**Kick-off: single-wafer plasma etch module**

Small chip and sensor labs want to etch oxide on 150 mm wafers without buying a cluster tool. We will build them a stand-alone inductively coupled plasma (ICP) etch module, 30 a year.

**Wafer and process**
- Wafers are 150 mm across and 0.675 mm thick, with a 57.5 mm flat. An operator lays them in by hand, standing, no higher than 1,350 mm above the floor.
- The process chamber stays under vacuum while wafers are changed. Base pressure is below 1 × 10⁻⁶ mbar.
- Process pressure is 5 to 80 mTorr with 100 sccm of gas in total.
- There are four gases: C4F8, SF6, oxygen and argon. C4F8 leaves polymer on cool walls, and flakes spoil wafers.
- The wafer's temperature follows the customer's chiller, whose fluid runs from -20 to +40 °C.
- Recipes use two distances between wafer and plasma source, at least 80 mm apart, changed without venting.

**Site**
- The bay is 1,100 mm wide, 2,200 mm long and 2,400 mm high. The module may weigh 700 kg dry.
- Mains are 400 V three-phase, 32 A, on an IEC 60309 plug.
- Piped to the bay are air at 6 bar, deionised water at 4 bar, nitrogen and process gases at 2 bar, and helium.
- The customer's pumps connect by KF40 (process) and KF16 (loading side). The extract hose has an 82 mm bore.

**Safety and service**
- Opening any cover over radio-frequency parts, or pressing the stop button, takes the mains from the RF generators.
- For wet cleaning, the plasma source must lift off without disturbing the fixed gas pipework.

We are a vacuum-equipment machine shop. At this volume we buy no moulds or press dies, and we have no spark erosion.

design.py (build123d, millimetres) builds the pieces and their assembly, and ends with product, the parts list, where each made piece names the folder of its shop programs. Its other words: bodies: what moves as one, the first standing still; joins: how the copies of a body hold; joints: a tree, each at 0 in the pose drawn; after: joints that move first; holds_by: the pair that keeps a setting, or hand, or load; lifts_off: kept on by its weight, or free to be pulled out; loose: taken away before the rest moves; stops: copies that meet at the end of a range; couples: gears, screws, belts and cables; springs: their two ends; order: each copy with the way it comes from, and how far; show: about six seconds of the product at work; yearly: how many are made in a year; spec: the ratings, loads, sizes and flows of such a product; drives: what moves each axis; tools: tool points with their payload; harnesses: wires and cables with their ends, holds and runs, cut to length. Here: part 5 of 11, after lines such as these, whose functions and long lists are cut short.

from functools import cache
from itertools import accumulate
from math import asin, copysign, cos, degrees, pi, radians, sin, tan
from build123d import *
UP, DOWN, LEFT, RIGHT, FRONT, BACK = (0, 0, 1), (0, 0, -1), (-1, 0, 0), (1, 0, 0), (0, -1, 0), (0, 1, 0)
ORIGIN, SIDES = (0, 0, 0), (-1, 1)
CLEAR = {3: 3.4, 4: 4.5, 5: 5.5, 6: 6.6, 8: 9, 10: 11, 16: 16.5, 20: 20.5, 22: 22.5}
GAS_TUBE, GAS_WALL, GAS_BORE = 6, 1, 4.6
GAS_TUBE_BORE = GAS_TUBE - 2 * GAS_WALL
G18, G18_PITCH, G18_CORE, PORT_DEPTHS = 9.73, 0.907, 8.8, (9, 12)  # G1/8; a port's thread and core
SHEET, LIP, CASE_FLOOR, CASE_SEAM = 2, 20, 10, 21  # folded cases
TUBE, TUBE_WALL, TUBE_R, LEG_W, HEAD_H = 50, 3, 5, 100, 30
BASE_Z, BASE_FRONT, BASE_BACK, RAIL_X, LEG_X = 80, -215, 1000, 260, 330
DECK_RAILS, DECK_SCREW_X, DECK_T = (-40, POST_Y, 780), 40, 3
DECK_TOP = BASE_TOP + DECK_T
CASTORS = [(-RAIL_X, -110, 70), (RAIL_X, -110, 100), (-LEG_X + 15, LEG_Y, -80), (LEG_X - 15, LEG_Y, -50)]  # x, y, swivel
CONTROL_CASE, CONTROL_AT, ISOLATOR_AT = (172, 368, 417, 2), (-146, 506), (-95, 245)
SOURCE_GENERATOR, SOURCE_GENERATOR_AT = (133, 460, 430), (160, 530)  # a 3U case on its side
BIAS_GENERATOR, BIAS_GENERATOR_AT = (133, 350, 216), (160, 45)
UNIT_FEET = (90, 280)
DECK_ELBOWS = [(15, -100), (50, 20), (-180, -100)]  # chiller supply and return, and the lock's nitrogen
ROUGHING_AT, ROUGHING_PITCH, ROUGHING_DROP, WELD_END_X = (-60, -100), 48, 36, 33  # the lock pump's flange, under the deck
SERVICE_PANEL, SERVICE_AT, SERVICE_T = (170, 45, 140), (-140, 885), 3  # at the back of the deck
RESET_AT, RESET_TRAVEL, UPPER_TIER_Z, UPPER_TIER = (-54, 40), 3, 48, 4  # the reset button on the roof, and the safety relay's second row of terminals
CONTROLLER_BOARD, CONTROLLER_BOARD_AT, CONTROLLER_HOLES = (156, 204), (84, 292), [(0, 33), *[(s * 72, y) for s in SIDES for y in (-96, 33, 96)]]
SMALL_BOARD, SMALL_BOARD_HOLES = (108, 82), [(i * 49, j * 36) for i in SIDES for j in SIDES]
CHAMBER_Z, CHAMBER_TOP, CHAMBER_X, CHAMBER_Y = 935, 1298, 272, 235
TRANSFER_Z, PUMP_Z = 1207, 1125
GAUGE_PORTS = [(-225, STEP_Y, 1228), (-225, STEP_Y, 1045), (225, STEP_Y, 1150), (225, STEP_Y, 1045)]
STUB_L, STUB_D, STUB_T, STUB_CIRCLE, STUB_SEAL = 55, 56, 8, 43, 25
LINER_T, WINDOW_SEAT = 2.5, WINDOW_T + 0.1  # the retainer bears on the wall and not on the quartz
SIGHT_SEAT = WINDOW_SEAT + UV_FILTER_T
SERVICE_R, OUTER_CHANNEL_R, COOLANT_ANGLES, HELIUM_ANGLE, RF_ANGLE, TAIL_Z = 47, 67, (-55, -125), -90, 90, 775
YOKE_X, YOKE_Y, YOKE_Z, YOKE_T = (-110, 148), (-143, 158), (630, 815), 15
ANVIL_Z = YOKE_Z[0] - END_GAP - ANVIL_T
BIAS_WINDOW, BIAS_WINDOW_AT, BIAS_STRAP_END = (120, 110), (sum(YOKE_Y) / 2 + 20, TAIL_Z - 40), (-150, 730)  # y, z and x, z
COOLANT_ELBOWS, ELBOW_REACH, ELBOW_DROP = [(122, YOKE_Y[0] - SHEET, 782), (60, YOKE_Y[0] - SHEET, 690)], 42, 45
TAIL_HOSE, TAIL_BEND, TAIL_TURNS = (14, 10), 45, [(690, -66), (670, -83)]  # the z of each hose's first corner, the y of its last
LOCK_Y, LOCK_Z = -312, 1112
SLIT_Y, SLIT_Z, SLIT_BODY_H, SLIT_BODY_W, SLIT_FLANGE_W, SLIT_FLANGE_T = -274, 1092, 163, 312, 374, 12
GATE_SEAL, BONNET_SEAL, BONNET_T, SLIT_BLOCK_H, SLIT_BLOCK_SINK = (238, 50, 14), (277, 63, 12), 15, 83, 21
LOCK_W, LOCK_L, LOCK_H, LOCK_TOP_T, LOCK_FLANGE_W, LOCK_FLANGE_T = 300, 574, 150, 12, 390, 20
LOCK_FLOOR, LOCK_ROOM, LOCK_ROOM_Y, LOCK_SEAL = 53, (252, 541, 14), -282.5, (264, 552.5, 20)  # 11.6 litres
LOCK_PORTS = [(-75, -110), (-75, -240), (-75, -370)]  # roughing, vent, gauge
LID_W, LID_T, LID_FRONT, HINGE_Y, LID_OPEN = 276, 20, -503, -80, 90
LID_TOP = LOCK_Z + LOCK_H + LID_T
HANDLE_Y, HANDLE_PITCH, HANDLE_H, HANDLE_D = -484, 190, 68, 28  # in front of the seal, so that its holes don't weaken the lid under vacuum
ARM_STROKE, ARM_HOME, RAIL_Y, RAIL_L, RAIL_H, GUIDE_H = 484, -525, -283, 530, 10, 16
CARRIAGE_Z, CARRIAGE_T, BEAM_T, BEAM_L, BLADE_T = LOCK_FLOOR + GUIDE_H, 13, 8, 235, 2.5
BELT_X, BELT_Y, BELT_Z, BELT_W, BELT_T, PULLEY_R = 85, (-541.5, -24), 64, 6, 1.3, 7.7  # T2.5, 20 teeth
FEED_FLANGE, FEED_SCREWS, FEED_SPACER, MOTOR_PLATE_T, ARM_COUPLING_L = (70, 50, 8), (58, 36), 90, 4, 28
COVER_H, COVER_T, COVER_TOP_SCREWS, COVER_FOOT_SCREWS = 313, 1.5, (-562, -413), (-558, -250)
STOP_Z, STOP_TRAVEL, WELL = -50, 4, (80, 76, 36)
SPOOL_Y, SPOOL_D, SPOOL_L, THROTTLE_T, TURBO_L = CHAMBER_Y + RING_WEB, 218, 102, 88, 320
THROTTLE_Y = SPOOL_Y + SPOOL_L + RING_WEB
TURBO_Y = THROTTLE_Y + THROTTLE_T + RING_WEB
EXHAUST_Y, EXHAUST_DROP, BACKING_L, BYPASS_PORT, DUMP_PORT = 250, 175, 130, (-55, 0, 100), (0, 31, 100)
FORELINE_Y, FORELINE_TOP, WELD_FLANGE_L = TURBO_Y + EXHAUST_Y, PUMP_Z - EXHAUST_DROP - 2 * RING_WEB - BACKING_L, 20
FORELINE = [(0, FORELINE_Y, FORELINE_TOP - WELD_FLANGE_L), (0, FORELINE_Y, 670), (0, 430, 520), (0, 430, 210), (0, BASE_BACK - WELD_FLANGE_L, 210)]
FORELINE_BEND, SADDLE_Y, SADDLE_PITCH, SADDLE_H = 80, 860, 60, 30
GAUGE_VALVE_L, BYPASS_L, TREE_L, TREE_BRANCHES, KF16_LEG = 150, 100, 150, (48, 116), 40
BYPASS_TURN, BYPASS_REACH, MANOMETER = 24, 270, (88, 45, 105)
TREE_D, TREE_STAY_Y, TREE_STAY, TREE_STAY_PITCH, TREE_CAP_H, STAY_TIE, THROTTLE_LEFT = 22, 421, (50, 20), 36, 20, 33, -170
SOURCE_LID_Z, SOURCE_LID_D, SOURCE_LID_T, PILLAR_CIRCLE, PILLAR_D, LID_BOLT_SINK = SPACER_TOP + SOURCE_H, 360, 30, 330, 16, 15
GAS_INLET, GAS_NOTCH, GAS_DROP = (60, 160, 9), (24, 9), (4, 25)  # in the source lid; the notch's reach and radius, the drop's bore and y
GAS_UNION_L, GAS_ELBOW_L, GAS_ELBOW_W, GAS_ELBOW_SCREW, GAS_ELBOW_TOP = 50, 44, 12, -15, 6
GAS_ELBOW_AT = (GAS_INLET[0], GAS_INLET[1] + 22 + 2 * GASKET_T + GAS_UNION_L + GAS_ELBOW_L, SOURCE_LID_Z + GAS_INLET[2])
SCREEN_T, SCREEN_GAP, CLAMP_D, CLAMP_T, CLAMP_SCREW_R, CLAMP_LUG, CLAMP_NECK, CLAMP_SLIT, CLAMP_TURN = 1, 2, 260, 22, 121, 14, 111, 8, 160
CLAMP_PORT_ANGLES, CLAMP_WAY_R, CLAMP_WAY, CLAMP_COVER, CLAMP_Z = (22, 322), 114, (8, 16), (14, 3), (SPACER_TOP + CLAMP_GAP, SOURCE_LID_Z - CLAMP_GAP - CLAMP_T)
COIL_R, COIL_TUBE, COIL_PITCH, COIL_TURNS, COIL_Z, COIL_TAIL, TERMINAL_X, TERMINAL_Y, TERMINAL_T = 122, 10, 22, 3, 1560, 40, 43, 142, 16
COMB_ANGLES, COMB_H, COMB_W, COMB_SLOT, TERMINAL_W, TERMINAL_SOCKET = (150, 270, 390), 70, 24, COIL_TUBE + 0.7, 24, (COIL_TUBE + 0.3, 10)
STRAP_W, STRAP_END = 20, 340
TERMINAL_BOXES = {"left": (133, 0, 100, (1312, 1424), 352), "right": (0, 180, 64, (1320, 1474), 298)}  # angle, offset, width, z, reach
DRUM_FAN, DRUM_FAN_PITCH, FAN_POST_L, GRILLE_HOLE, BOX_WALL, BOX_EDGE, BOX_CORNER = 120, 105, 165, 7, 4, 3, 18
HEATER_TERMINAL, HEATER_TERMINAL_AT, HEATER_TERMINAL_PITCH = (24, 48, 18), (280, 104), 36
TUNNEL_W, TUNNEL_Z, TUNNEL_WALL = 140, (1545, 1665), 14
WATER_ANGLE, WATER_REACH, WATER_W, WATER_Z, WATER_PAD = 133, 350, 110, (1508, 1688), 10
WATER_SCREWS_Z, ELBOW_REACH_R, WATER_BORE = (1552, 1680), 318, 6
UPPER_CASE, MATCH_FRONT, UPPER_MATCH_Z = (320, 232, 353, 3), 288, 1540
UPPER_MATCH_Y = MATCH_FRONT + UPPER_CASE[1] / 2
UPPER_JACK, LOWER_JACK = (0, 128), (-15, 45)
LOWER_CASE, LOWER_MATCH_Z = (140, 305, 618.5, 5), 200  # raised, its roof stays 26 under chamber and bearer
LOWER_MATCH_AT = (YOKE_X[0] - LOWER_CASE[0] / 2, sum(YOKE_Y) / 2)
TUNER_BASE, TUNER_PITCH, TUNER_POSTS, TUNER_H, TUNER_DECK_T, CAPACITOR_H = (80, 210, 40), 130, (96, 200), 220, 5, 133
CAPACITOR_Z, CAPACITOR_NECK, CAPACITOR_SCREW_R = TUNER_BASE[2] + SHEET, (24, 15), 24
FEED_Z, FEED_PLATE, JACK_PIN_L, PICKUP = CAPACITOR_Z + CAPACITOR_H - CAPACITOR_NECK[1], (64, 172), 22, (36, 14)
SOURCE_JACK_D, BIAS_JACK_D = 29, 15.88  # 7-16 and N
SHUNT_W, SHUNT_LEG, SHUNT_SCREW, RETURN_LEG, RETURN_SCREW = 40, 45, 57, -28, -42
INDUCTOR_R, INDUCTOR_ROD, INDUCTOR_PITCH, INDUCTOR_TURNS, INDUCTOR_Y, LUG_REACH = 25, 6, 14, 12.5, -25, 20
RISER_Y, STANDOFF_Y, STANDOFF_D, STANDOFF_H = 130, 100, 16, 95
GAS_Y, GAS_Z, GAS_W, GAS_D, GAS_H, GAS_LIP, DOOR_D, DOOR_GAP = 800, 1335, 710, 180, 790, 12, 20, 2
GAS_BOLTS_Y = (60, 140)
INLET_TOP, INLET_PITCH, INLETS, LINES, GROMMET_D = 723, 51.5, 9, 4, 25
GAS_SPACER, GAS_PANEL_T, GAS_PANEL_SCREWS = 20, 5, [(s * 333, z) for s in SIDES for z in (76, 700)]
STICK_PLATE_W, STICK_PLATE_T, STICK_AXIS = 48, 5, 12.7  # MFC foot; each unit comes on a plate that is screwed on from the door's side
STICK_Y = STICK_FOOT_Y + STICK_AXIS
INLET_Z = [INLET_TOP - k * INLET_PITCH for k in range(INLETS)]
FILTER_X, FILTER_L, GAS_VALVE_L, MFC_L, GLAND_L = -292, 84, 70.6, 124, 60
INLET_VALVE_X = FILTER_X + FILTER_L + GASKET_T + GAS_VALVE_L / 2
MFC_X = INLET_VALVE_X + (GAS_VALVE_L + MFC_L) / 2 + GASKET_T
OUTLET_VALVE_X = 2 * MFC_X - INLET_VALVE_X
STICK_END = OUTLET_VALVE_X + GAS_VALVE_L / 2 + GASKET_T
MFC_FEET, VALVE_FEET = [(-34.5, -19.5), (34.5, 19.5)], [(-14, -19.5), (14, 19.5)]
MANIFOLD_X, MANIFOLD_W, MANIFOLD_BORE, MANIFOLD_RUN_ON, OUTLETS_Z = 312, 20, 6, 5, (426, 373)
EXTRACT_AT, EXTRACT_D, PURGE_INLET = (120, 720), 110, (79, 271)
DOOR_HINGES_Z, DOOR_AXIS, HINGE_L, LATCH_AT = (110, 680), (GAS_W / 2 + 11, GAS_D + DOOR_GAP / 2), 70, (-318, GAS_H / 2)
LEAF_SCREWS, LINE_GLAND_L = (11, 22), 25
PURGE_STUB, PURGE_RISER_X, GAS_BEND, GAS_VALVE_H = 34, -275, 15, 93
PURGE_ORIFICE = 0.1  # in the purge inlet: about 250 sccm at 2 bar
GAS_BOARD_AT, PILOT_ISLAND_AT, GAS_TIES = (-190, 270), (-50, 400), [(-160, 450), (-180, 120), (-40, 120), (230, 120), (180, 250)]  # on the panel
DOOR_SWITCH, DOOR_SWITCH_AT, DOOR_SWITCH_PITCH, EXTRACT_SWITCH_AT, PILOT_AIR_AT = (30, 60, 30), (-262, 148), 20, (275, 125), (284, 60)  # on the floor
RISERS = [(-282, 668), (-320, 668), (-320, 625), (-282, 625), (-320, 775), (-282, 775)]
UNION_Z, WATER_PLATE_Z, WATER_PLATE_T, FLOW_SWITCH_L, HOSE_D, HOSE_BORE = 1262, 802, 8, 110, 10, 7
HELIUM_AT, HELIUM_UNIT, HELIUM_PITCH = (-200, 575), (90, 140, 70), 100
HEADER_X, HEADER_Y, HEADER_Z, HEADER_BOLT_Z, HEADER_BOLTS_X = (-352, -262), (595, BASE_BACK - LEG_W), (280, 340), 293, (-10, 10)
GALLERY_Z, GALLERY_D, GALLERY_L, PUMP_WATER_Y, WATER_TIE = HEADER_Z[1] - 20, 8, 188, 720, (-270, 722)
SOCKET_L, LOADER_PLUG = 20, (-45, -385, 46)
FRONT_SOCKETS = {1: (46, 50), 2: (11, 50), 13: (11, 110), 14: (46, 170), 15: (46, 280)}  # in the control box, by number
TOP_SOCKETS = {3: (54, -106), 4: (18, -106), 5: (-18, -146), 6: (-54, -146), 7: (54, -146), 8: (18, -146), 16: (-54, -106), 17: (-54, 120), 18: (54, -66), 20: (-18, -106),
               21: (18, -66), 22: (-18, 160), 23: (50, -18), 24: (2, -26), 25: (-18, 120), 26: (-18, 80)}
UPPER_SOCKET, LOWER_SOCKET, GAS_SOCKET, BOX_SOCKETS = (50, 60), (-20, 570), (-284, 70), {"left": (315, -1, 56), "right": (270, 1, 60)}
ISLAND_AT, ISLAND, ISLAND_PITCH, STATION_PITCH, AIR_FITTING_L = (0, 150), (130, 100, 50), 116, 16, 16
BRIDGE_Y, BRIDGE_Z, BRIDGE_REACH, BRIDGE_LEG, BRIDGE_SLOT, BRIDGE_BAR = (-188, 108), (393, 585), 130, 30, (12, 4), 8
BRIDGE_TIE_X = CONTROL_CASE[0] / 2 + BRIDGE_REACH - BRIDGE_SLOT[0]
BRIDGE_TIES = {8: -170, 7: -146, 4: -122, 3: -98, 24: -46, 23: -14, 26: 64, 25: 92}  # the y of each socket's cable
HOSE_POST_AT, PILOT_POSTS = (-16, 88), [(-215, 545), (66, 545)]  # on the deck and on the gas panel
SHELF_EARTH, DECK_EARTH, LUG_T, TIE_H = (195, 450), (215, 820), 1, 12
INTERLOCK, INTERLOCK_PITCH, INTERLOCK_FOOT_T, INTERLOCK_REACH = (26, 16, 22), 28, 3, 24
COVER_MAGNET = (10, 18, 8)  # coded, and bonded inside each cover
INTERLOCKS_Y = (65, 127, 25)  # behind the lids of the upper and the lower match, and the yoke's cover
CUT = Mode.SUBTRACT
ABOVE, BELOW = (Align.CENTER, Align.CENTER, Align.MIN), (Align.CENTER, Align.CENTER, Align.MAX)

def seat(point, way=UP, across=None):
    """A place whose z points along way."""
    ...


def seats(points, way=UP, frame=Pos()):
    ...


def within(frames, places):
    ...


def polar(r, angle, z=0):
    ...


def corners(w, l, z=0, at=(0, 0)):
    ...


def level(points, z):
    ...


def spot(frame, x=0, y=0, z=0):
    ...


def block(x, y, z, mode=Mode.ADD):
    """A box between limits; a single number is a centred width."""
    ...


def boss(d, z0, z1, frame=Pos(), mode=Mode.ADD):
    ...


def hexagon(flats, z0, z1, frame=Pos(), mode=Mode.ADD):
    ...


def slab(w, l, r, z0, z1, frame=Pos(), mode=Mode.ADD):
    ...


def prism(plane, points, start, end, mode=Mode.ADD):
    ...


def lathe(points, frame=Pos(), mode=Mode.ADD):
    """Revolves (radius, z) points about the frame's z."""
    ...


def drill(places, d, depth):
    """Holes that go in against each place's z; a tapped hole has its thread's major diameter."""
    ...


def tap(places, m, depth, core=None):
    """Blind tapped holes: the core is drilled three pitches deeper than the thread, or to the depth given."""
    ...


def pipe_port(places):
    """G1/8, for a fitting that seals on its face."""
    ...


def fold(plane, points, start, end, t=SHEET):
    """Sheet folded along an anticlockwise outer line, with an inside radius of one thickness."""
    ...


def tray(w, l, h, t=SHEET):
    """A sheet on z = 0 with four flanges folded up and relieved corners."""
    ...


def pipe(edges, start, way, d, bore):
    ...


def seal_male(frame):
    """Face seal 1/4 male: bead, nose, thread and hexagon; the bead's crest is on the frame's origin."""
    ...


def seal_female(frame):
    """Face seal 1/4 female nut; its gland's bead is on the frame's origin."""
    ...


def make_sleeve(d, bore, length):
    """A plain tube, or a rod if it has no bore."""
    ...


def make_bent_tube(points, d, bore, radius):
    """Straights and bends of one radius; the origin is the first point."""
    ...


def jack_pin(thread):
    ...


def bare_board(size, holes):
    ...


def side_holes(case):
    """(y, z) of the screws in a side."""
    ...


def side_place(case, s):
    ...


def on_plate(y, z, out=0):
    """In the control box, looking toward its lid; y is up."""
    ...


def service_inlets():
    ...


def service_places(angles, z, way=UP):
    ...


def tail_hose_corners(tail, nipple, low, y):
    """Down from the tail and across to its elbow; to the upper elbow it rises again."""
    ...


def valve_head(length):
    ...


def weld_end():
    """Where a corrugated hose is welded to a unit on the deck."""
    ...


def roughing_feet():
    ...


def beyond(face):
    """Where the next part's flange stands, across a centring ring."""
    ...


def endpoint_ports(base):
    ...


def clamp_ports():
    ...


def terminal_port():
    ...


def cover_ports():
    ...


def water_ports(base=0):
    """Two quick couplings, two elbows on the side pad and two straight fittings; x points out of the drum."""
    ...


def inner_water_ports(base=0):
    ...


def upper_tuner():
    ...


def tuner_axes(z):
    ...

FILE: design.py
def capacitor_screws(z):
    return seats([(s * CAPACITOR_SCREW_R, 0, z) for s in SIDES])


def make_capacitor():
    """Copper ends on a ceramic envelope: the fixed plates below, the moving ones and their lead screw above."""
    neck, top = CAPACITOR_NECK[0] / 2, CAPACITOR_H - CAPACITOR_NECK[1]
    with BuildPart() as p:
        lathe([(0, 0), (35, 0), (35, 30), (32, 30), (32, 85), (35, 85), (35, top), (neck, top), (neck, CAPACITOR_H), (3.05, CAPACITOR_H), (3.05, CAPACITOR_H - 30), (0, CAPACITOR_H - 30)])
        drill([seat(ORIGIN, DOWN)], 6, 12)
        drill(capacitor_screws(top), 5, 10)
    return p.part


def rf_feed(k, jack):
    """From the jack's pin to the tops of both capacitors, in the tuner's coordinates."""
    (x, y, z), (w, l), top = spot(TUNERS[k].inverse() * JACKS[k], z=SHEET - JACK_PIN_L), FEED_PLATE, FEED_Z + SHEET
    tongue = [(y, z - STRAP_W / 2), (y, top), (0, top)]
    with BuildPart() as p:
        slab(w, l, 10, FEED_Z, top)
        fold(Plane.YZ, tongue if y > 0 else tongue[::-1], x - STRAP_W / 2, x + STRAP_W / 2)
        drill(seats(tuner_axes(top)), CAPACITOR_NECK[0] + 2, SHEET)
        drill(within(seats(tuner_axes(top)), capacitor_screws(0)), CLEAR[5], SHEET)
        drill([seat((x, y, z), (0, y, 0))], jack_pin(jack) + 0.2, SHEET)
    return p.part


def make_source_feed():
    return rf_feed(0, SOURCE_JACK_D)


def make_bias_feed():
    return rf_feed(1, BIAS_JACK_D)


def make_rf_pickup():
    """A current transformer and a capacitive divider round the jack's pin; it is the jack's nut as well."""
    with BuildPart() as p:
        hexagon(PICKUP[0], 0, PICKUP[1])
        Hole(8)
    return p.part


def make_shunt_strap():
    """From under the load capacitor to the floor; the origin is on the floor under the capacitor."""
    top = CAPACITOR_Z
    with BuildPart() as p:
        fold(Plane.XZ, [(SHUNT_LEG, top / 2), (SHUNT_LEG, top), (-SHUNT_W / 2, top)], -SHUNT_W / 2, SHUNT_W / 2)
        fold(Plane.XZ, [(SHUNT_LEG - SHEET, top / 2), (SHUNT_LEG - SHEET, 0), (SHUNT_SCREW + 8, 0)], -SHUNT_W / 2, SHUNT_W / 2)
        drill([Pos(0, 0, top)], CLEAR[6], SHEET)
        drill([Pos(SHUNT_SCREW, 0, SHEET)], CLEAR[5], SHEET)
    return p.part


def make_coil_link():
    """From under the source's tune capacitor, where the origin is, to the coil's live strap."""
    end = (STRAP_ENDS[0] * Pos(0, 0, SHEET)).position - COIL_LINK.position
    with BuildPart() as p:
        with BuildSketch():
            Circle(SHUNT_W / 2)
            SlotCenterPoint(end / 2, end, STRAP_W)
        extrude(amount=SHEET)
        drill([Pos(0, 0, SHEET)], CLEAR[6], SHEET)
        drill([Pos(end.X, end.Y, SHEET)], CLEAR[5], SHEET)
    return p.part


def make_coil_return():
    """From under the coil's earthy strap to the floor; the origin is on the floor under the strap's screw."""
    top, w = STRAP_ENDS[1].position.Z - UPPER_MATCH_Z - CASE_FLOOR, STRAP_W / 2
    with BuildPart() as p:
        fold(Plane.XZ, [(w, top), (RETURN_LEG, top), (RETURN_LEG, top / 2)], -w, w)
        fold(Plane.XZ, [(RETURN_SCREW - w, 0), (RETURN_LEG + SHEET, 0), (RETURN_LEG + SHEET, top / 2)], -w, w)
        drill([Pos(0, 0, top), Pos(RETURN_SCREW, 0, SHEET)], CLEAR[5], SHEET)
    return p.part


def make_bias_riser():
    """From under the bias tune capacitor, past the deck's end, onto the stand-off; in the tuner's coordinates."""
    x, y, w, top = -INDUCTOR_R, STANDOFF_Y, STRAP_W / 2, TUNER_H + TUNER_DECK_T + STANDOFF_H + SHEET
    with BuildPart() as p:
        fold(Plane.YZ, [(TUNER_PITCH / 2, TUNER_BASE[2]), (RISER_Y, TUNER_BASE[2]), (RISER_Y, top), (y, top)], -w, w)
        boss(SHUNT_W, TUNER_BASE[2], CAPACITOR_Z, Pos(0, TUNER_PITCH / 2))
        slab(STRAP_W - x, STRAP_W, 5, top - SHEET, top, Pos(x / 2, y))
        drill([Pos(0, TUNER_PITCH / 2, CAPACITOR_Z)], CLEAR[6], SHEET)
        drill([Pos(0, y, top)], CLEAR[5], SHEET)
    return p.part


def inductor_tails():
    """How far the lower and the upper tail reach toward +y: across the riser's tab, and across the lug."""
    return [y - INDUCTOR_Y + STRAP_W / 2 for y in (STANDOFF_Y, BIAS_WINDOW_AT[0] - LOWER_MATCH_AT[1])]


def make_bias_inductor():
    """Wound from rod; the origin is on the axis, level with the lower tail, and both tails point to -y."""
    lower, upper = inductor_tails()
    with BuildPart() as p:
        with BuildLine() as path:
            turns = [Helix(INDUCTOR_PITCH, INDUCTOR_PITCH * min(INDUCTOR_TURNS - k, 1), INDUCTOR_R, center=(0, 0, k * INDUCTOR_PITCH)) for k in range(int(INDUCTOR_TURNS) + 1)]
            Line(turns[0] @ 0 - (0, lower, 0), turns[0] @ 0)
            Line(turns[-1] @ 1, turns[-1] @ 1 - (0, upper, 0))
        wire = Wire(path.line.edges())
        pipe(wire.edges(), wire @ 0, wire % 0, INDUCTOR_ROD, 0)
    return p.part


def make_inductor_lug():
    """Brazed to the upper tail; the origin is its screw hole."""
    with BuildPart() as p:
        slab(STRAP_W, LUG_REACH + STRAP_W, 3, 0, SHEET, Pos(0, -LUG_REACH / 2))
        Hole(CLEAR[5] / 2)
    return p.part


def make_standoff():
    with BuildPart() as p:
        boss(STANDOFF_D, 0, STANDOFF_H)
        drill([seat(ORIGIN, DOWN), Pos(0, 0, STANDOFF_H)], 5, 10)
    return p.part


def make_match_board():
    return bare_board(SMALL_BOARD, SMALL_BOARD_HOLES)


# ---- Gas box
def gas_grommets():
    return [*seats([(-GAS_W / 2, STICK_Y, z) for z in INLET_Z], LEFT), *seats([(MANIFOLD_X, 0, z) for z in OUTLETS_Z], FRONT)]


def leaf_screws(s, x=GAS_W / 2):
    return seats([(x, DOOR_AXIS[1] + s * LEAF_SCREWS[0], z + k * LEAF_SCREWS[1]) for z in DOOR_HINGES_Z for k in SIDES], RIGHT)


def make_gas_box():
    x = GAS_W / 2
    with BuildPart() as p:
        fold(Plane.XY, [(GAS_LIP - x, GAS_D), (-x, GAS_D), (-x, 0), (x, 0), (x, GAS_D), (x - GAS_LIP, GAS_D)], 0, GAS_H)
        drill(gas_grommets(), GROMMET_D, SHEET)
        drill([seat((-x, *EXTRACT_AT), LEFT)], 90.5, SHEET)
        drill([seat((-x, *PURGE_INLET), LEFT)], CLEAR[16], SHEET)
        drill(seats([(u, 0, z) for u, z in GAS_PANEL_SCREWS], FRONT), CLEAR[5], SHEET)
        drill(leaf_screws(-1), 4, SHEET)
    return p.part


def make_gas_box_roof():
    with BuildPart() as p:
        slab(GAS_W - 2 * SHEET, GAS_D - 2 * SHEET, SHEET, 0, SHEET, Pos(0, GAS_D / 2))
    return p.part


def door_switch_screws(frame=Pos()):
    return seats([(s * DOOR_SWITCH_PITCH / 2, 0, 0) for s in SIDES], DOWN, frame)


def make_gas_box_floor():
    with BuildPart() as p:
        add(make_gas_box_roof())
        drill(seats([(s * LEG_X, y, SHEET) for s in SIDES for y in GAS_BOLTS_Y]), CLEAR[6], SHEET)
        drill(seats(level([GAS_SOCKET, EXTRACT_SWITCH_AT, PILOT_AIR_AT], SHEET)), CLEAR[16], SHEET)
        drill(door_switch_screws(Pos(DOOR_SWITCH_AT)), CLEAR[4], SHEET)
        with BuildSketch():  # the extract draws its air in here
            with Locations((0, GAS_D / 2)), GridLocations(30, 0, 16, 1):
                SlotOverall(90, 8, rotation=90)
        extrude(amount=SHEET, mode=CUT)
    return p.part


def door_place():
    return seat((0, GAS_D + DOOR_GAP + DOOR_D, GAS_H / 2), FRONT)


def make_gas_door():
    with BuildPart() as p:
        tray(GAS_W, GAS_H, DOOR_D)
        drill(within([door_place().inverse()], leaf_screws(1)), 4, SHEET)
        drill([Pos(LATCH_AT[0], 0, SHEET)], CLEAR[16], SHEET)
    return p.part


def make_hinge_leaf(s):
    """The origin is on the pin. The box's leaf (s = -1) has the outer knuckles and the pin."""
    back, h = GAS_W / 2 - DOOR_AXIS[0], HINGE_L / 2
    with BuildPart() as p:
        block((back, back + 4), (s, s * 20), HINGE_L)
        for z0, z1 in ([(-h, -h + 8), (h - 8, h)] if s < 0 else [(-h + 8.1, h - 8.1)]):
            boss(13, z0, z1)
            block((back, 0), (s, s * 5), (z0, z1))
        boss(6 if s < 0 else 6.1, -h, h, mode=Mode.ADD if s < 0 else CUT)
        drill(seats([(back + 4, s * LEAF_SCREWS[0], k * LEAF_SCREWS[1]) for k in SIDES], RIGHT), CLEAR[4], 4)
    return p.part


def make_latch_body():
    with BuildPart() as p:
        lathe([(5.05, -16), (8, -16), (8, 0), (13, 0), (11, 4), (5.05, 4)])
    return p.part


def make_latch_wing():
    depth = DOOR_D + DOOR_GAP + SHEET
    with BuildPart() as p:
        lathe([(0, -depth), (6.5, -depth), (6.5, -16.05), (5, -16.05), (5, 4.05), (9, 4.05), (9, 8), (0, 8)])
        slab(36, 6, 2, 8, 22)
        block(8, 8, (-depth - 2.8, -depth))
        drill([seat((0, 0, -depth - 2.8), DOWN)], 5, 10)
    return p.part


def make_latch_cam():
    with BuildPart() as p:
        slab(42, 18, 5, -3, 0, Pos(-11, 0))
        block(8.1, 8.1, (-3, 0), CUT)
    return p.part


def make_extract_spigot():
    r = EXTRACT_D / 2
    with BuildPart() as p:
        lathe([(41, -16), (45, -16), (45, 0), (r, 0), (r, 95, 10), (41, 125), (41, 190), (37.5, 190), (37.5, 123), (r - 4, 93), (r - 4, 8), (41, 8)])
    return p.part


def make_purge_inlet():
    with BuildPart() as p:
        boss(GAS_TUBE, -PURGE_STUB, 0)
        boss(16, -14, 0)
        hexagon(24, 0, 8)
        seal_male(Pos(0, 0, 30))
        boss(GAS_BORE, -PURGE_STUB, 29, mode=CUT)
        Hole(PURGE_ORIFICE / 2)
    return p.part


def stick_screws():
    feet = [(x, z, holes) for z in INLET_Z[:LINES] for x, holes in ((INLET_VALVE_X, VALVE_FEET), (MFC_X, MFC_FEET), (OUTLET_VALVE_X, VALVE_FEET))]
    return [(x + u, z - v) for x, z, holes in [*feet, (OUTLET_VALVE_X, INLET_Z[LINES], VALVE_FEET)] for u, v in holes]


def pilot_island_screws():
    return [(PILOT_ISLAND_AT[0] + s * ISLAND_PITCH / 2, PILOT_ISLAND_AT[1]) for s in SIDES]


def make_gas_panel():
    """Lies on z = 0; its y is the box's height."""
    with BuildPart() as p:
        slab(GAS_W - 2 * GAS_LIP - 2, GAS_H - 90, 6, 0, GAS_PANEL_T, Pos(0, GAS_H / 2 + 15))
        drill(seats(level(GAS_PANEL_SCREWS, GAS_PANEL_T)), CLEAR[5], GAS_PANEL_T)
        drill(seats(level(stick_screws(), GAS_PANEL_T)), 4, GAS_PANEL_T)
        drill(seats([(MANIFOLD_X, z, GAS_PANEL_T) for z in OUTLETS_Z]), GROMMET_D, GAS_PANEL_T)
        drill(seats(level(GAS_TIES + pilot_island_screws(), GAS_PANEL_T)), 5, GAS_PANEL_T)
        drill(seats(level(PILOT_POSTS, GAS_PANEL_T)), 4, GAS_PANEL_T)
        drill(seats(level(SMALL_BOARD_HOLES, GAS_PANEL_T), UP, Pos(GAS_BOARD_AT)), 3, GAS_PANEL_T)
    return p.part


def stick_ends(length):
    return [seat((s * length / 2, 0, STICK_AXIS), (s, 0, 0)) for s in SIDES]


def stick_plate(feet):
    slab(2 * feet[1][0] + 11, STICK_PLATE_W, 3, -STICK_PLATE_T, 0)
    drill(seats(level(feet, 0)), CLEAR[4], STICK_PLATE_T)


def make_gas_filter():
    with BuildPart() as p:
        boss(20, 22, FILTER_L - 22)
        seal_male(seat(ORIGIN, DOWN))
        seal_male(Pos(0, 0, FILTER_L))
        Hole(GAS_BORE / 2)
    return p.part


def make_gas_valve():
    ends = stick_ends(GAS_VALVE_L)
    with BuildPart() as p:
        slab(28, 28, 3, 0, 26)
        lathe([(0, 26), (11, 26), (11, 42), (19, 42), (19, 85, 3), (5, 85), (5, GAS_VALVE_H), (1, GAS_VALVE_H), (1, 80), (0, 80)])
        boss(9, -GAS_VALVE_L, 0, ends[1])
        for end in ends:
            seal_female(end)
        drill(ends[1:], GAS_BORE, GAS_VALVE_L)
        stick_plate(VALVE_FEET)
    return p.part


def make_flow_controller():
    ends = stick_ends(MFC_L)
    with BuildPart() as p:
        block(MFC_L - 44, 30, (0, 26))
        slab(76, 30, 3, 26, 115)
        for end in ends:
            seal_male(end)
        drill(ends[1:], GAS_BORE, MFC_L)
        stick_plate(MFC_FEET)
    return p.part


def make_weld_gland():
    """Its bead is on z = 0, its weld end above."""
    with BuildPart() as p:
        seal_male(seat(ORIGIN, DOWN))
        boss(GAS_TUBE, 22, GLAND_L)
        Hole(GAS_BORE / 2)
    return p.part


def make_seal_cap():
    with BuildPart() as p:
        seal_female(Pos())
    return p.part


def make_line_gland():
    with BuildPart() as p:
        seal_female(Pos())
        boss(GAS_TUBE, -LINE_GLAND_L, 0)
        Hole(GAS_BORE / 2)
    return p.part


def union_ends():
    return [Pos(), seat((0, 0, -GAS_UNION_L), DOWN)]


def make_gas_union():
    """Both nuts slide back along it, clear of the male ends."""
    with BuildPart() as p:
        boss(8.9, -GAS_UNION_L, 0)
        for end in union_ends():
            seal_female(end)
        Hole(GAS_BORE / 2)
    return p.part


def gas_elbow_bead():
    return seat((0, -GAS_ELBOW_L, 0), FRONT)


def make_gas_elbow():
    """Screwed to the RF tunnel, it holds the line's end against the spanners. The origin is where its ways meet."""
    foot = TUNNEL_Z[1] - GAS_ELBOW_AT[2]
    with BuildPart() as p:
        block((GAS_ELBOW_SCREW - GAS_ELBOW_W / 2, GAS_ELBOW_W / 2), GAS_ELBOW_W, (foot, GAS_ELBOW_TOP))
        seal_male(gas_elbow_bead())
        boss(GAS_TUBE, -GAS_ELBOW_L, -22, gas_elbow_bead())
        drill([gas_elbow_bead()], GAS_BORE, GAS_ELBOW_L + GAS_BORE / 2)
        drill([seat((GAS_ELBOW_W / 2, 0, 0), RIGHT)], GAS_TUBE_BORE, GAS_ELBOW_W / 2)
        drill([Pos(GAS_ELBOW_SCREW, 0, GAS_ELBOW_TOP)], CLEAR[5], GAS_ELBOW_TOP - foot)
    return p.part


def make_gas_link():
    return make_sleeve(GAS_TUBE, GAS_TUBE_BORE, MANIFOLD_X - MANIFOLD_W / 2 - STICK_END - GLAND_L)


def manifold_ports():
    return [*seats([(-MANIFOLD_W / 2, 0, z - OUTLETS_Z[0]) for z in INLET_Z[:LINES + 1]], LEFT), seat((0, -MANIFOLD_W / 2, 0), FRONT)]


def make_gas_manifold():
    """z = 0 is level with the outlet; the gun-drilled bore is shut by a welded plug."""
    top = INLET_TOP - OUTLETS_Z[0] + 15
    with BuildPart() as p:
        block(MANIFOLD_W, MANIFOLD_W, (-15, top))
        drill([Pos(0, 0, top)], MANIFOLD_BORE, top + MANIFOLD_RUN_ON)
        drill(manifold_ports(), GAS_BORE, MANIFOLD_W / 2)
    return p.part


def make_gas_line():
    return make_bent_tube(GAS_LINE, GAS_TUBE, GAS_TUBE_BORE, GAS_BEND)


def make_purge_line():
    return make_bent_tube(PURGE_LINE, GAS_TUBE, GAS_TUBE_BORE, GAS_BEND)


def make_gas_board():
    return bare_board(SMALL_BOARD, SMALL_BOARD_HOLES)


def make_door_switch():
    """Drawn with its plunger pressed in by the door."""
    w, l, h = DOOR_SWITCH
    reach = GAS_D + DOOR_GAP + DOOR_D - SHEET - DOOR_SWITCH_AT[1]
    with BuildPart() as p:
        slab(w, l, 3, 0, h)
        lathe([(0, 0), (7, 0), (7, l / 2 + 10), (4, l / 2 + 10), (4, reach, 2), (0, reach)], seat((0, 0, h / 2), BACK))
        drill(door_switch_screws(), 4, 10)
    return p.part


def make_extract_switch():
    """Its diaphragm has the room's air below it, through the stem, and the box's above."""
    with BuildPart() as p:
        lathe([(2, -14), (8, -14), (8, 0), (30, 0), (30, 16), (24, 16), (24, 40, 4), (0, 40), (0, 8), (2, 8)])
    return p.part


# ---- Water
def make_water_plate():
    leg_x, leg_y = TUBE / 2 - LEG_X, BASE_BACK - LEG_W
    with BuildPart() as p:
        prism(Plane.XY, [(-342, 602, 5), (-250, 602, 5), (-250, 510, 5), (-150, 510, 5), (-150, 650, 5), (-258, 700, 20), (-258, leg_y + 60, 5), (leg_x, leg_y + 60), (leg_x, leg_y), (-342, leg_y)], 0, WATER_PLATE_T)
        drill(seats(level(RISERS, WATER_PLATE_T)), CLEAR[16], WATER_PLATE_T)
        drill(seats([(HELIUM_AT[0], HELIUM_AT[1] + s * HELIUM_PITCH / 2, WATER_PLATE_T) for s in SIDES]), CLEAR[6], WATER_PLATE_T)
        drill([Pos(*WATER_TIE, WATER_PLATE_T)], 5, WATER_PLATE_T)
    return p.part


def make_helium_controller():
    w, l, h = HELIUM_UNIT
    with BuildPart() as p:
        prism(Plane.XZ, [(-w / 2, 0), (w / 2, 0), (w / 2, h, 8), (-w / 2, h, 8)], -l / 2, l / 2)
        drill(seats([(0, s * HELIUM_PITCH / 2, 0) for s in SIDES], DOWN), 6, 14)
        drill(helium_ports(), G18, 8)
        drill(helium_ports()[:1], 4, l)
        drill(helium_ports()[2:], 4.5, w / 2 - 22)
        slab(26, 26, 3, 0, 22, helium_ports()[2] * Pos(0, 26))  # the dump valve's coil
    return p.part


def helium_ports():
    """Outlet in front, inlet behind, and at the side the dump, which empties the wafer's back into the foreline before the chuck lets go."""
    return [*[seat((25, s * HELIUM_UNIT[1] / 2, 20), (0, s, 0)) for s in SIDES], seat((HELIUM_UNIT[0] / 2, -40, 20), RIGHT)]


def header_ports():
    """The two galleries' mouths; then the taps for the source's six hoses and the pump's two."""
    back, taps = HEADER_Y[1], RISERS + [(x, PUMP_WATER_Y) for x, _ in RISERS[:2]]
    return (seats([(x + LEG_X, HEADER_Y[0] - back, GALLERY_Z - HEADER_Z[0]) for x, _ in RISERS[:2]], FRONT),
            seats([(x + LEG_X, y - back, HEADER_Z[1] - HEADER_Z[0]) for x, y in taps]))


def make_water_header():
    """The origin is at the leg's foot of its back face; one gallery feeds the blue hoses, the other drains the red ones."""
    galleries, taps = header_ports()
    with BuildPart() as p:
        block((HEADER_X[0] + LEG_X, HEADER_X[1] + LEG_X), (HEADER_Y[0] - HEADER_Y[1], 0), (0, HEADER_Z[1] - HEADER_Z[0]))
        drill(galleries, GALLERY_D, GALLERY_L)
        drill(taps, WATER_BORE, HEADER_Z[1] - GALLERY_Z)
        pipe_port(galleries + taps)
        tap(seats([(x, 0, HEADER_BOLT_Z - HEADER_Z[0]) for x in HEADER_BOLTS_X], BACK), 6, 22)
    return p.part


def make_flow_switch():
    """It hangs under the plate, with a hose socket at each end."""
    with BuildPart() as p:
        lathe([(3, 14 - FLOW_SWITCH_L), (5, 14 - FLOW_SWITCH_L), (5, -FLOW_SWITCH_L), (9, -FLOW_SWITCH_L), (9, -90), (13, -90), (13, 0), (8, 0), (8, 34), (5, 34), (5, 20), (3, 20)])
    return p.part


def make_hose_union():
    with BuildPart() as p:
        boss(17, -24, 24)
        for z in (-22, 6):
            hexagon(24, z, z + 16)
        drill([Pos(0, 0, 24), seat((0, 0, -24), DOWN)], HOSE_D, 14)
        Hole(3)
    return p.part


# ---- Wiring
def make_panel_socket(thread, shell=23):
    with BuildPart() as p:
        boss(thread, -12, 0)
        hexagon(shell + 2, 0, 5)
        boss(shell, 5, SOCKET_L)
        boss(shell - 4, SOCKET_L - 2, SOCKET_L, mode=CUT)
    return p.part


def interlock_seats():
    """On the floors of the upper and the lower match and on the lower yoke, each in its own coordinates; x points at the cover."""
    return [*[Pos(SHEET + INTERLOCK_REACH - case[0] / 2, y, CASE_FLOOR) * Rot(0, 0, 180) for case, y in zip((UPPER_CASE, LOWER_CASE), INTERLOCKS_Y)],
            Pos(YOKE_X[1] - INTERLOCK_REACH, INTERLOCKS_Y[2], YOKE_T)]


def interlock_screws(frame, z=0):
    return seats([(0, s * INTERLOCK_PITCH / 2, z) for s in SIDES], UP, frame)


def make_interlock_switch():
    """Two reed channels, which only the cover's coded magnet shuts; there is no plunger to stick."""
    l, w, h = INTERLOCK
    with BuildPart() as p:
        slab(l, w, 2, 0, h)
        slab(12, INTERLOCK_PITCH + 10, 2, 0, INTERLOCK_FOOT_T)
        drill(interlock_screws(Pos(), INTERLOCK_FOOT_T), CLEAR[4], INTERLOCK_FOOT_T)
    return p.part


def make_cover_magnet():
    with BuildPart() as p:
        slab(*COVER_MAGNET[:2], 1.5, 0, COVER_MAGNET[2])
    return p.part


def control_sockets():
    return {**{k: seat((x, -CONTROL_CASE[1] / 2, z), FRONT) for k, (x, z) in FRONT_SOCKETS.items()}, **{k: Pos(*at, CONTROL_CASE[2]) for k, at in TOP_SOCKETS.items()}}


def bridge_screws(out):
    """Three of the top row of screws in the control box's plate hold the bridge too."""
    return [(CONTROL_CASE[0] / 2 + out, y, z) for y, z in side_holes(CONTROL_CASE)[0][-4:-1]]

def make_cable_bridge():
    x, (foot, top), screws = CONTROL_CASE[0] / 2, BRIDGE_Z, bridge_screws(SHEET)
    sill, lintel = CONTROL_CASE[2] + 5, top - 25
    with BuildPart() as p:
        fold(Plane.XZ, [(x + BRIDGE_REACH, top), (x, top), (x, foot)], -BRIDGE_Y[1], -BRIDGE_Y[0])
        drill(seats(screws, RIGHT), CLEAR[4], SHEET)
        for (_, a, _), (_, b, _) in zip(screws, screws[1:]):
            slab(b - a - BRIDGE_LEG, lintel - sill, 10, 0, SHEET, seat((x, (a + b) / 2, (sill + lintel) / 2), RIGHT), CUT)
        with BuildSketch(Plane.XY.offset(top)):
            with Locations(*[(BRIDGE_TIE_X, y + s * (BRIDGE_BAR + BRIDGE_SLOT[1]) / 2) for y in BRIDGE_TIES.values() for s in SIDES]):
                Rectangle(*BRIDGE_SLOT)
        extrude(amount=-SHEET, mode=CUT)
    return p.part


def make_valve_island():
    w, l, h = ISLAND
    with BuildPart() as p:
        slab(w, l, 4, 0, 12)
        with GridLocations(STATION_PITCH, 0, 6, 1):
            Box(STATION_PITCH - 0.6, l - 6, h, align=ABOVE)
        drill(seats([(s * ISLAND_PITCH / 2, 0, 12) for s in SIDES]), CLEAR[5], 12)
    return p.part


def make_air_fitting(thread):
    with BuildPart() as p:
        boss(thread, -5, 0)
        hexagon(thread + 4, 0, 6)
        boss(thread + 3, 6, AIR_FITTING_L)
        Hole(thread / 5)
    return p.part


def make_throttle_fitting(thread):
    """A fitting whose needle throttles the air that leaves the cylinder."""
    needle = seat((0, 0, 11), BACK)
    with BuildPart() as p:
        add(make_air_fitting(thread))
        boss(6, thread / 2, thread + 6, needle)
        hexagon(7, thread + 6, thread + 8, needle)
        boss(5, thread + 8, thread + 13, needle)
    return p.part


def box_socket(side):
    (_, across, w, _, _), (x, s, z) = TERMINAL_BOXES[side], BOX_SOCKETS[side]
    return seat((x, across + s * w / 2, z), (0, s, 0))


def make_sensor_socket():
    with BuildPart() as p:
        boss(16, -12, 0)
        hexagon(20, 0, 5)
        boss(14, 5, SOCKET_L)
        boss(12, SOCKET_L - 2, SOCKET_L, mode=CUT)
    return p.part


def heater_terminal_place():
    """On the inside of the heater box's back wall."""
    return seat((HEATER_TERMINAL_AT[0], box_socket("right").position.Y - BOX_WALL, HEATER_TERMINAL_AT[1]), FRONT)


def heater_terminal_screws():
    return seats([(0, s * HEATER_TERMINAL_PITCH / 2, -BOX_WALL) for s in SIDES], DOWN, heater_terminal_place())


def make_heater_terminal():
    with BuildPart() as p:
        slab(*HEATER_TERMINAL[:2], 2, 0, HEATER_TERMINAL[2])
        drill(seats([(0, s * HEATER_TERMINAL_PITCH / 2, 0) for s in SIDES], DOWN), 3, 6)
    return p.part


def lower_socket(at):
    return seat((at[0], LOWER_CASE[1] / 2, at[1]), BACK)


def make_loader_plug():
    """It hangs on its lead, which leaves at the origin."""
    with BuildPart() as p:
        prism(Plane.YZ, [(-16, -40), (16, -40), (16, -18, 4), (6, 0), (-6, 0), (-16, -18, 4)], -8, 8)
        slab(8, 17, 2, -46, -40)
    return p.part


def make_tie_mount():
    with BuildPart() as p:
        boss(5, -6, 0)
        slab(14, 14, 2, 0, TIE_H)
        block(14, 7, (TIE_H - 6, TIE_H - 3), CUT)
        block(7, 14, (TIE_H - 6, TIE_H - 3), CUT)
    return p.part


# ---- Where the copies stand
DECK_SCREWS = [(s * DECK_SCREW_X, y) for y in DECK_RAILS for s in SIDES]
CASTOR_PLACES = [Pos(x, y) * Rot(0, 0, swivel) for x, y, swivel in CASTORS]
# The two floor anchors travel loose on the lock's lid.
ANCHORS = [Pos(90, -640, LID_TOP), Pos(5, -466, LID_TOP) * Rot(0, 0, 90)]

RF_OUTLETS = [Pos(0, 170, SOURCE_GENERATOR[2]), seat((-35, -BIAS_GENERATOR[1] / 2, 180), FRONT)]
GENERATORS = [Pos(*at, DECK_TOP) for at in (SOURCE_GENERATOR_AT, BIAS_GENERATOR_AT)]
CONTROL = Pos(*CONTROL_AT, DECK_TOP)
SERVICE = Pos(*SERVICE_AT, DECK_TOP)
SERVICE_PORTS = within([SERVICE], service_inlets())
ISOLATOR = CONTROL * side_place(CONTROL_CASE, -1) * seat((*ISOLATOR_AT, 0), DOWN)
CONTROLLER_SEAT = CONTROL * on_plate(*CONTROLLER_BOARD_AT)
RESET = CONTROL * Pos(*RESET_AT, CONTROL_CASE[2])
ROUGHING = seat((*ROUGHING_AT, DECK_TOP), UP, FRONT)
DECK_UNIT_SCREWS = [*[point for at in (CONTROL_AT, SOURCE_GENERATOR_AT, BIAS_GENERATOR_AT) for point in corners(*UNIT_FEET, at=at)], *[(s * SADDLE_PITCH / 2, SADDLE_Y) for s in SIDES],
                    *[spot(ROUGHING * foot) for foot in roughing_feet()]]

WINDOWS = [*[seat((s * CHAMBER_X, 0, TRANSFER_Z), (s, 0, 0)) for s in SIDES], *endpoint_ports(0)]
PANES = [*within(WINDOWS[:2], [Pos(0, 0, -SIGHT_SEAT)]), *within(WINDOWS[2:], [Pos(0, 0, -WINDOW_SEAT)])]
LOCK = Pos(0, LOCK_Y, LOCK_Z)
PLATEN_DRIVE, PIN_DRIVE = Pos(0, 0, ANVIL_Z) * Rot(0, 0, -90), Pos(0, 0, YOKE_Z[1] - YOKE_T) * Rot(0, 0, 180)
STUBS = [*seats(GAUGE_PORTS, BACK), *seats(level(LOCK_PORTS, 0), DOWN, LOCK)]
ELBOWS = [*[seat(point, FRONT, DOWN) for point in COOLANT_ELBOWS], *[seat(point, UP, FRONT) for point in level(DECK_ELBOWS, DECK_TOP)]]
TAIL_ENDS = [(tail, elbow * seat((0, 0, -14), DOWN)) for tail, elbow in zip(service_places(COOLANT_ANGLES, TAIL_Z + 12, DOWN), ELBOWS)]
TAIL_HOSES = [tail_hose_corners(spot(tail), spot(nipple), *turns) for (tail, nipple), turns in zip(TAIL_ENDS, TAIL_TURNS)]
SLIT = Pos(0, SLIT_Y, SLIT_Z)
SLIT_DRIVE = SLIT * Pos(0, 0, -BONNET_T - SLIT_BLOCK_H)
CARRIAGE = LOCK * Pos(0, ARM_HOME, CARRIAGE_Z)
ARM_DRIVE = LOCK * Pos(BELT_X, BELT_Y[0])
IDLER = LOCK * Pos(BELT_X, BELT_Y[1], LOCK_FLOOR)
ARM_MOTOR = ARM_DRIVE * Pos(0, 0, -FEED_FLANGE[2] - FEED_SPACER - MOTOR_PLATE_T)
ARM_COUPLING = ARM_MOTOR * Pos(0, 0, 13)
LID_AXIS = LOCK * Pos(0, HINGE_Y, LOCK_H + LID_T / 2)
LID_HINGES = [LID_AXIS * seat((s * LID_W / 2, 0, 0), (s, 0, 0), FRONT) for s in SIDES]
HANDLE = LOCK * Pos(0, HANDLE_Y, LOCK_H + LID_T) * Rot(0, 0, 90)
STOP = LOCK * seat((0, COVER_T + WELL[2] - SHEET - LOCK_L, STOP_Z), FRONT)

JAWS = [Pos(), Rot(180, 0, 0)]
SPOOL, TURBO = seat((0, SPOOL_Y, PUMP_Z), BACK), seat((0, TURBO_Y, PUMP_Z), BACK)
THROTTLE = seat((0, THROTTLE_Y + THROTTLE_T, PUMP_Z), FRONT)
STUB_FACES = within(STUBS, [Pos(0, 0, STUB_L)])
GAUGE_VALVE, BYPASS = beyond(STUB_FACES[0]) * Rot(0, 0, 10), beyond(STUB_FACES[1])
BYPASS_PILOT = BYPASS * Rot(0, 0, BYPASS_TURN) * valve_head(BYPASS_L) * Pos(0, 0, BYPASS_REACH)
TREE = beyond(BYPASS * Pos(0, 0, BYPASS_L))
TREE_CLAMP = seat((GAUGE_PORTS[1][0], TREE_STAY_Y, GAUGE_PORTS[1][2]), BACK, UP)
TURBO_EXHAUST = seat((0, FORELINE_Y, PUMP_Z - EXHAUST_DROP), DOWN)
BACKING = beyond(TURBO_EXHAUST)
LOCK_VALVES = [beyond(face) * Rot(0, 0, 35) for face in STUB_FACES[4:6]]
CORNER_OUT = seat((KF16_LEG, 0, KF16_LEG), RIGHT)
# Each KF joint: the first flange's face, the angle of its clamp's wing nut, and the two copies
KF16_JOINTS = [
    (STUB_FACES[0], 230, "Port stub-1", "Gauge valve-1"),
    (GAUGE_VALVE * Pos(0, 0, GAUGE_VALVE_L), 190, "Gauge valve-1", "Manometer-1"),
    (STUB_FACES[1], 230, "Port stub-2", "Bypass valve-1"),
    (BYPASS * Pos(0, 0, BYPASS_L), 294, "Bypass valve-1", "Gauge tree-1"),
    (TREE * Pos(0, 0, TREE_L), 190, "Gauge tree-1", "Pirani gauge-1"),
    (TREE * seat((0, KF16_LEG, TREE_BRANCHES[1]), BACK), 180, "Gauge tree-1", "Foreline switch-1"),
    (TREE * seat((0, KF16_LEG, TREE_BRANCHES[0]), BACK), 180, "Gauge tree-1", "Hose flange-1"),
    (BACKING * seat(BYPASS_PORT, LEFT), 0, "Backing valve-1", "Hose flange-2"),
    (STUB_FACES[2], 270, "Port stub-3", "Switch elbow-1"),
    (beyond(STUB_FACES[2]) * CORNER_OUT, 0, "Switch elbow-1", "Vacuum switch-1"),
    (STUB_FACES[4], 180, "Port stub-5", "Lock valve-1"),
    (STUB_FACES[5], 180, "Port stub-6", "Lock valve-2"),
    (STUB_FACES[6], 180, "Port stub-7", "Pirani gauge-2"),
    (LOCK_VALVES[0] * CORNER_OUT, 90, "Lock valve-1", "Hose flange-3"),
    (LOCK_VALVES[1] * CORNER_OUT, 90, "Lock valve-2", "Hose flange-4"),
    (STUB_FACES[3], 270, "Port stub-4", "Switch elbow-2"),
    (beyond(STUB_FACES[3]) * CORNER_OUT, 0, "Switch elbow-2", "Relief valve-1"),
]
KF40_JOINTS = [(TURBO_EXHAUST, 90, "Turbo pump-1", "Backing valve-1"), (BACKING * Pos(0, 0, BACKING_L), 0, "Backing valve-1", "Foreline flange-1")]
FLANGED = {second: beyond(face) for face, _, _, second in KF16_JOINTS + KF40_JOINTS}
BYPASS_HOSE = (FLANGED["Hose flange-1"] * Pos(0, 0, WELD_FLANGE_L),
               [(-228, 403, 860), (-255, 410, 745), (-262, 455, 620), (-262, 550, 540), (-256, 592, 600), (-245, 570, 700), (-222, 500, 738), (-185, 440, 720), (-125, 440, 715), (-115, 570, 755), (-130, 665, 815)],
               FLANGED["Hose flange-2"] * Pos(0, 0, WELD_FLANGE_L))
LOCK_ROUTES = [[(23, -508, 997), (1, -570, 907), (-9, -572, 800), (-25, -556, 700), (-30, -474, 590), (-32, -372, 485), (-42, -296, 345), (-56, -240, 210)],
               [(22, -636, 995), (-24, -661, 881), (-31, -573, 800), (-48, -548, 715), (-54, -466, 618), (-58, -362, 505), (-85, -288, 365), (-160, -240, 215)]]
LOCK_HOSES = [(FLANGED[f"Hose flange-{k}"] * Pos(0, 0, WELD_FLANGE_L), via, unit * weld_end()) for k, via, unit in zip((3, 4), LOCK_ROUTES, (ROUGHING, ELBOWS[4]))]
JACKET = [(0, FORELINE_Y, FORELINE[0][2] - 10), *FORELINE[1:3], (0, FORELINE[3][1], 300)]

TERMINALS = [Pos(TERMINAL_X, COIL_R, COIL_Z), Pos(-TERMINAL_X, COIL_R, COIL_Z + COIL_TURNS * COIL_PITCH) * Rot(0, 180, 0)]
STRAPS = [Pos(spot(terminal, -6, TERMINAL_Y - COIL_R)) * Pos(0, 0, TERMINAL_T / 2) for terminal in TERMINALS]
COMBS = [Rot(0, 0, angle) * Pos(PILLAR_CIRCLE / 2, 0, COIL_Z + COIL_PITCH * (angle - 90) / 360) for angle in COMB_ANGLES]
BOXES = {side: Rot(0, 0, box[0]) * Pos(0, 0, box[3][0]) for side, box in TERMINAL_BOXES.items()}
BOX_LIDS = {side: BOXES[side] * seat((box[4], box[1], (box[3][1] - box[3][0]) / 2), RIGHT) for side, box in TERMINAL_BOXES.items()}
WATER_PORTS = within([Rot(0, 0, WATER_ANGLE)], water_ports())
SOURCE_INLET = Pos(0, 0, SOURCE_LID_Z) * seat(GAS_INLET, BACK)
CLAMPS, WATER_COVER = [Pos(0, 0, z) * Rot(0, 0, CLAMP_TURN) for z in CLAMP_Z], Pos(0, 0, SOURCE_LID_Z + SOURCE_LID_T)
DRUM_FAN_SEAT = WATER_COVER * Pos(0, 0, FAN_POST_L)
DRUM_FITTINGS = [*within([Rot(0, 0, WATER_ANGLE)], inner_water_ports()), *within([WATER_COVER], cover_ports()), *within(TERMINALS, [terminal_port()]), *within(CLAMPS, clamp_ports())]
# Each hose in the drum: its first fitting, its way and its last. The coil's live end has the long hose, whose deionised water insulates it.
DRUM_HOSES = {
    "Lid inlet": (1, [polar(221, 139.5, 1674), polar(209, 140, 1705), polar(200, 140, 1762), polar(165, 140, 1782), polar(137, 140, 1770)], 7),
    "Lid outlet": (2, [polar(212, 146, 1644), polar(208, 160, 1700), polar(200, 167, 1760), polar(165, 169, 1782), polar(137, 170, 1770)], 8),
    "Coil outlet": (3, [(-135, 130, 1616)], 10),
    "Coil inlet": (4, [(-140, 146, 1566), (-70, 178, 1556), (10, 202, 1542), (80, 204, 1542), (113, 191, 1546), (125, 162, 1552), (112, 133, 1557)], 9),
    "Clamp outlet": (5, [polar(217, 126.5, 1601), polar(186, 123, 1650)], 14),
    "Clamp inlet": (6, [polar(217, 126.5, 1549), polar(186, 123, 1500)], 12),
    "Clamp link": (11, [polar(190, 182, 1502), polar(208, 182, 1575), polar(190, 182, 1648)], 13),
}
DRUM_HOSE_SOCKETS = within(DRUM_FITTINGS, [Pos(0, 0, 8)])
DRUM_HOSE_WAYS = {name: (DRUM_HOSE_SOCKETS[a - 1], via, DRUM_HOSE_SOCKETS[b - 1]) for name, (a, via, b) in DRUM_HOSES.items()}

UPPER_MATCH, LOWER_MATCH = Pos(0, UPPER_MATCH_Y, UPPER_MATCH_Z), Pos(*LOWER_MATCH_AT, LOWER_MATCH_Z)
TUNERS = [UPPER_MATCH * upper_tuner(), LOWER_MATCH * Pos(0, 0, CASE_FLOOR)]
TUNER_DECKS = within(TUNERS, [Pos(0, 0, TUNER_H + TUNER_DECK_T)])
TUNER_MOTORS = within(TUNERS, [seat(axis, DOWN, (s, 0, 0)) for s, axis in zip(SIDES, tuner_axes(TUNER_H + TUNER_DECK_T))])
TUNER_COUPLINGS = within(TUNER_MOTORS, [Pos(0, 0, 12) * Rot(0, 0, 90)])
CAPACITORS = within(TUNERS, seats(tuner_axes(CAPACITOR_Z)))
TUNER_NAMES = ["source load", "source tune", "bias load", "bias tune"]
JACKS = [UPPER_MATCH * side_place(UPPER_CASE, 1) * Pos(*UPPER_JACK, SHEET), LOWER_MATCH * seat((LOWER_JACK[0], -LOWER_CASE[1] / 2, LOWER_JACK[1]), FRONT)]
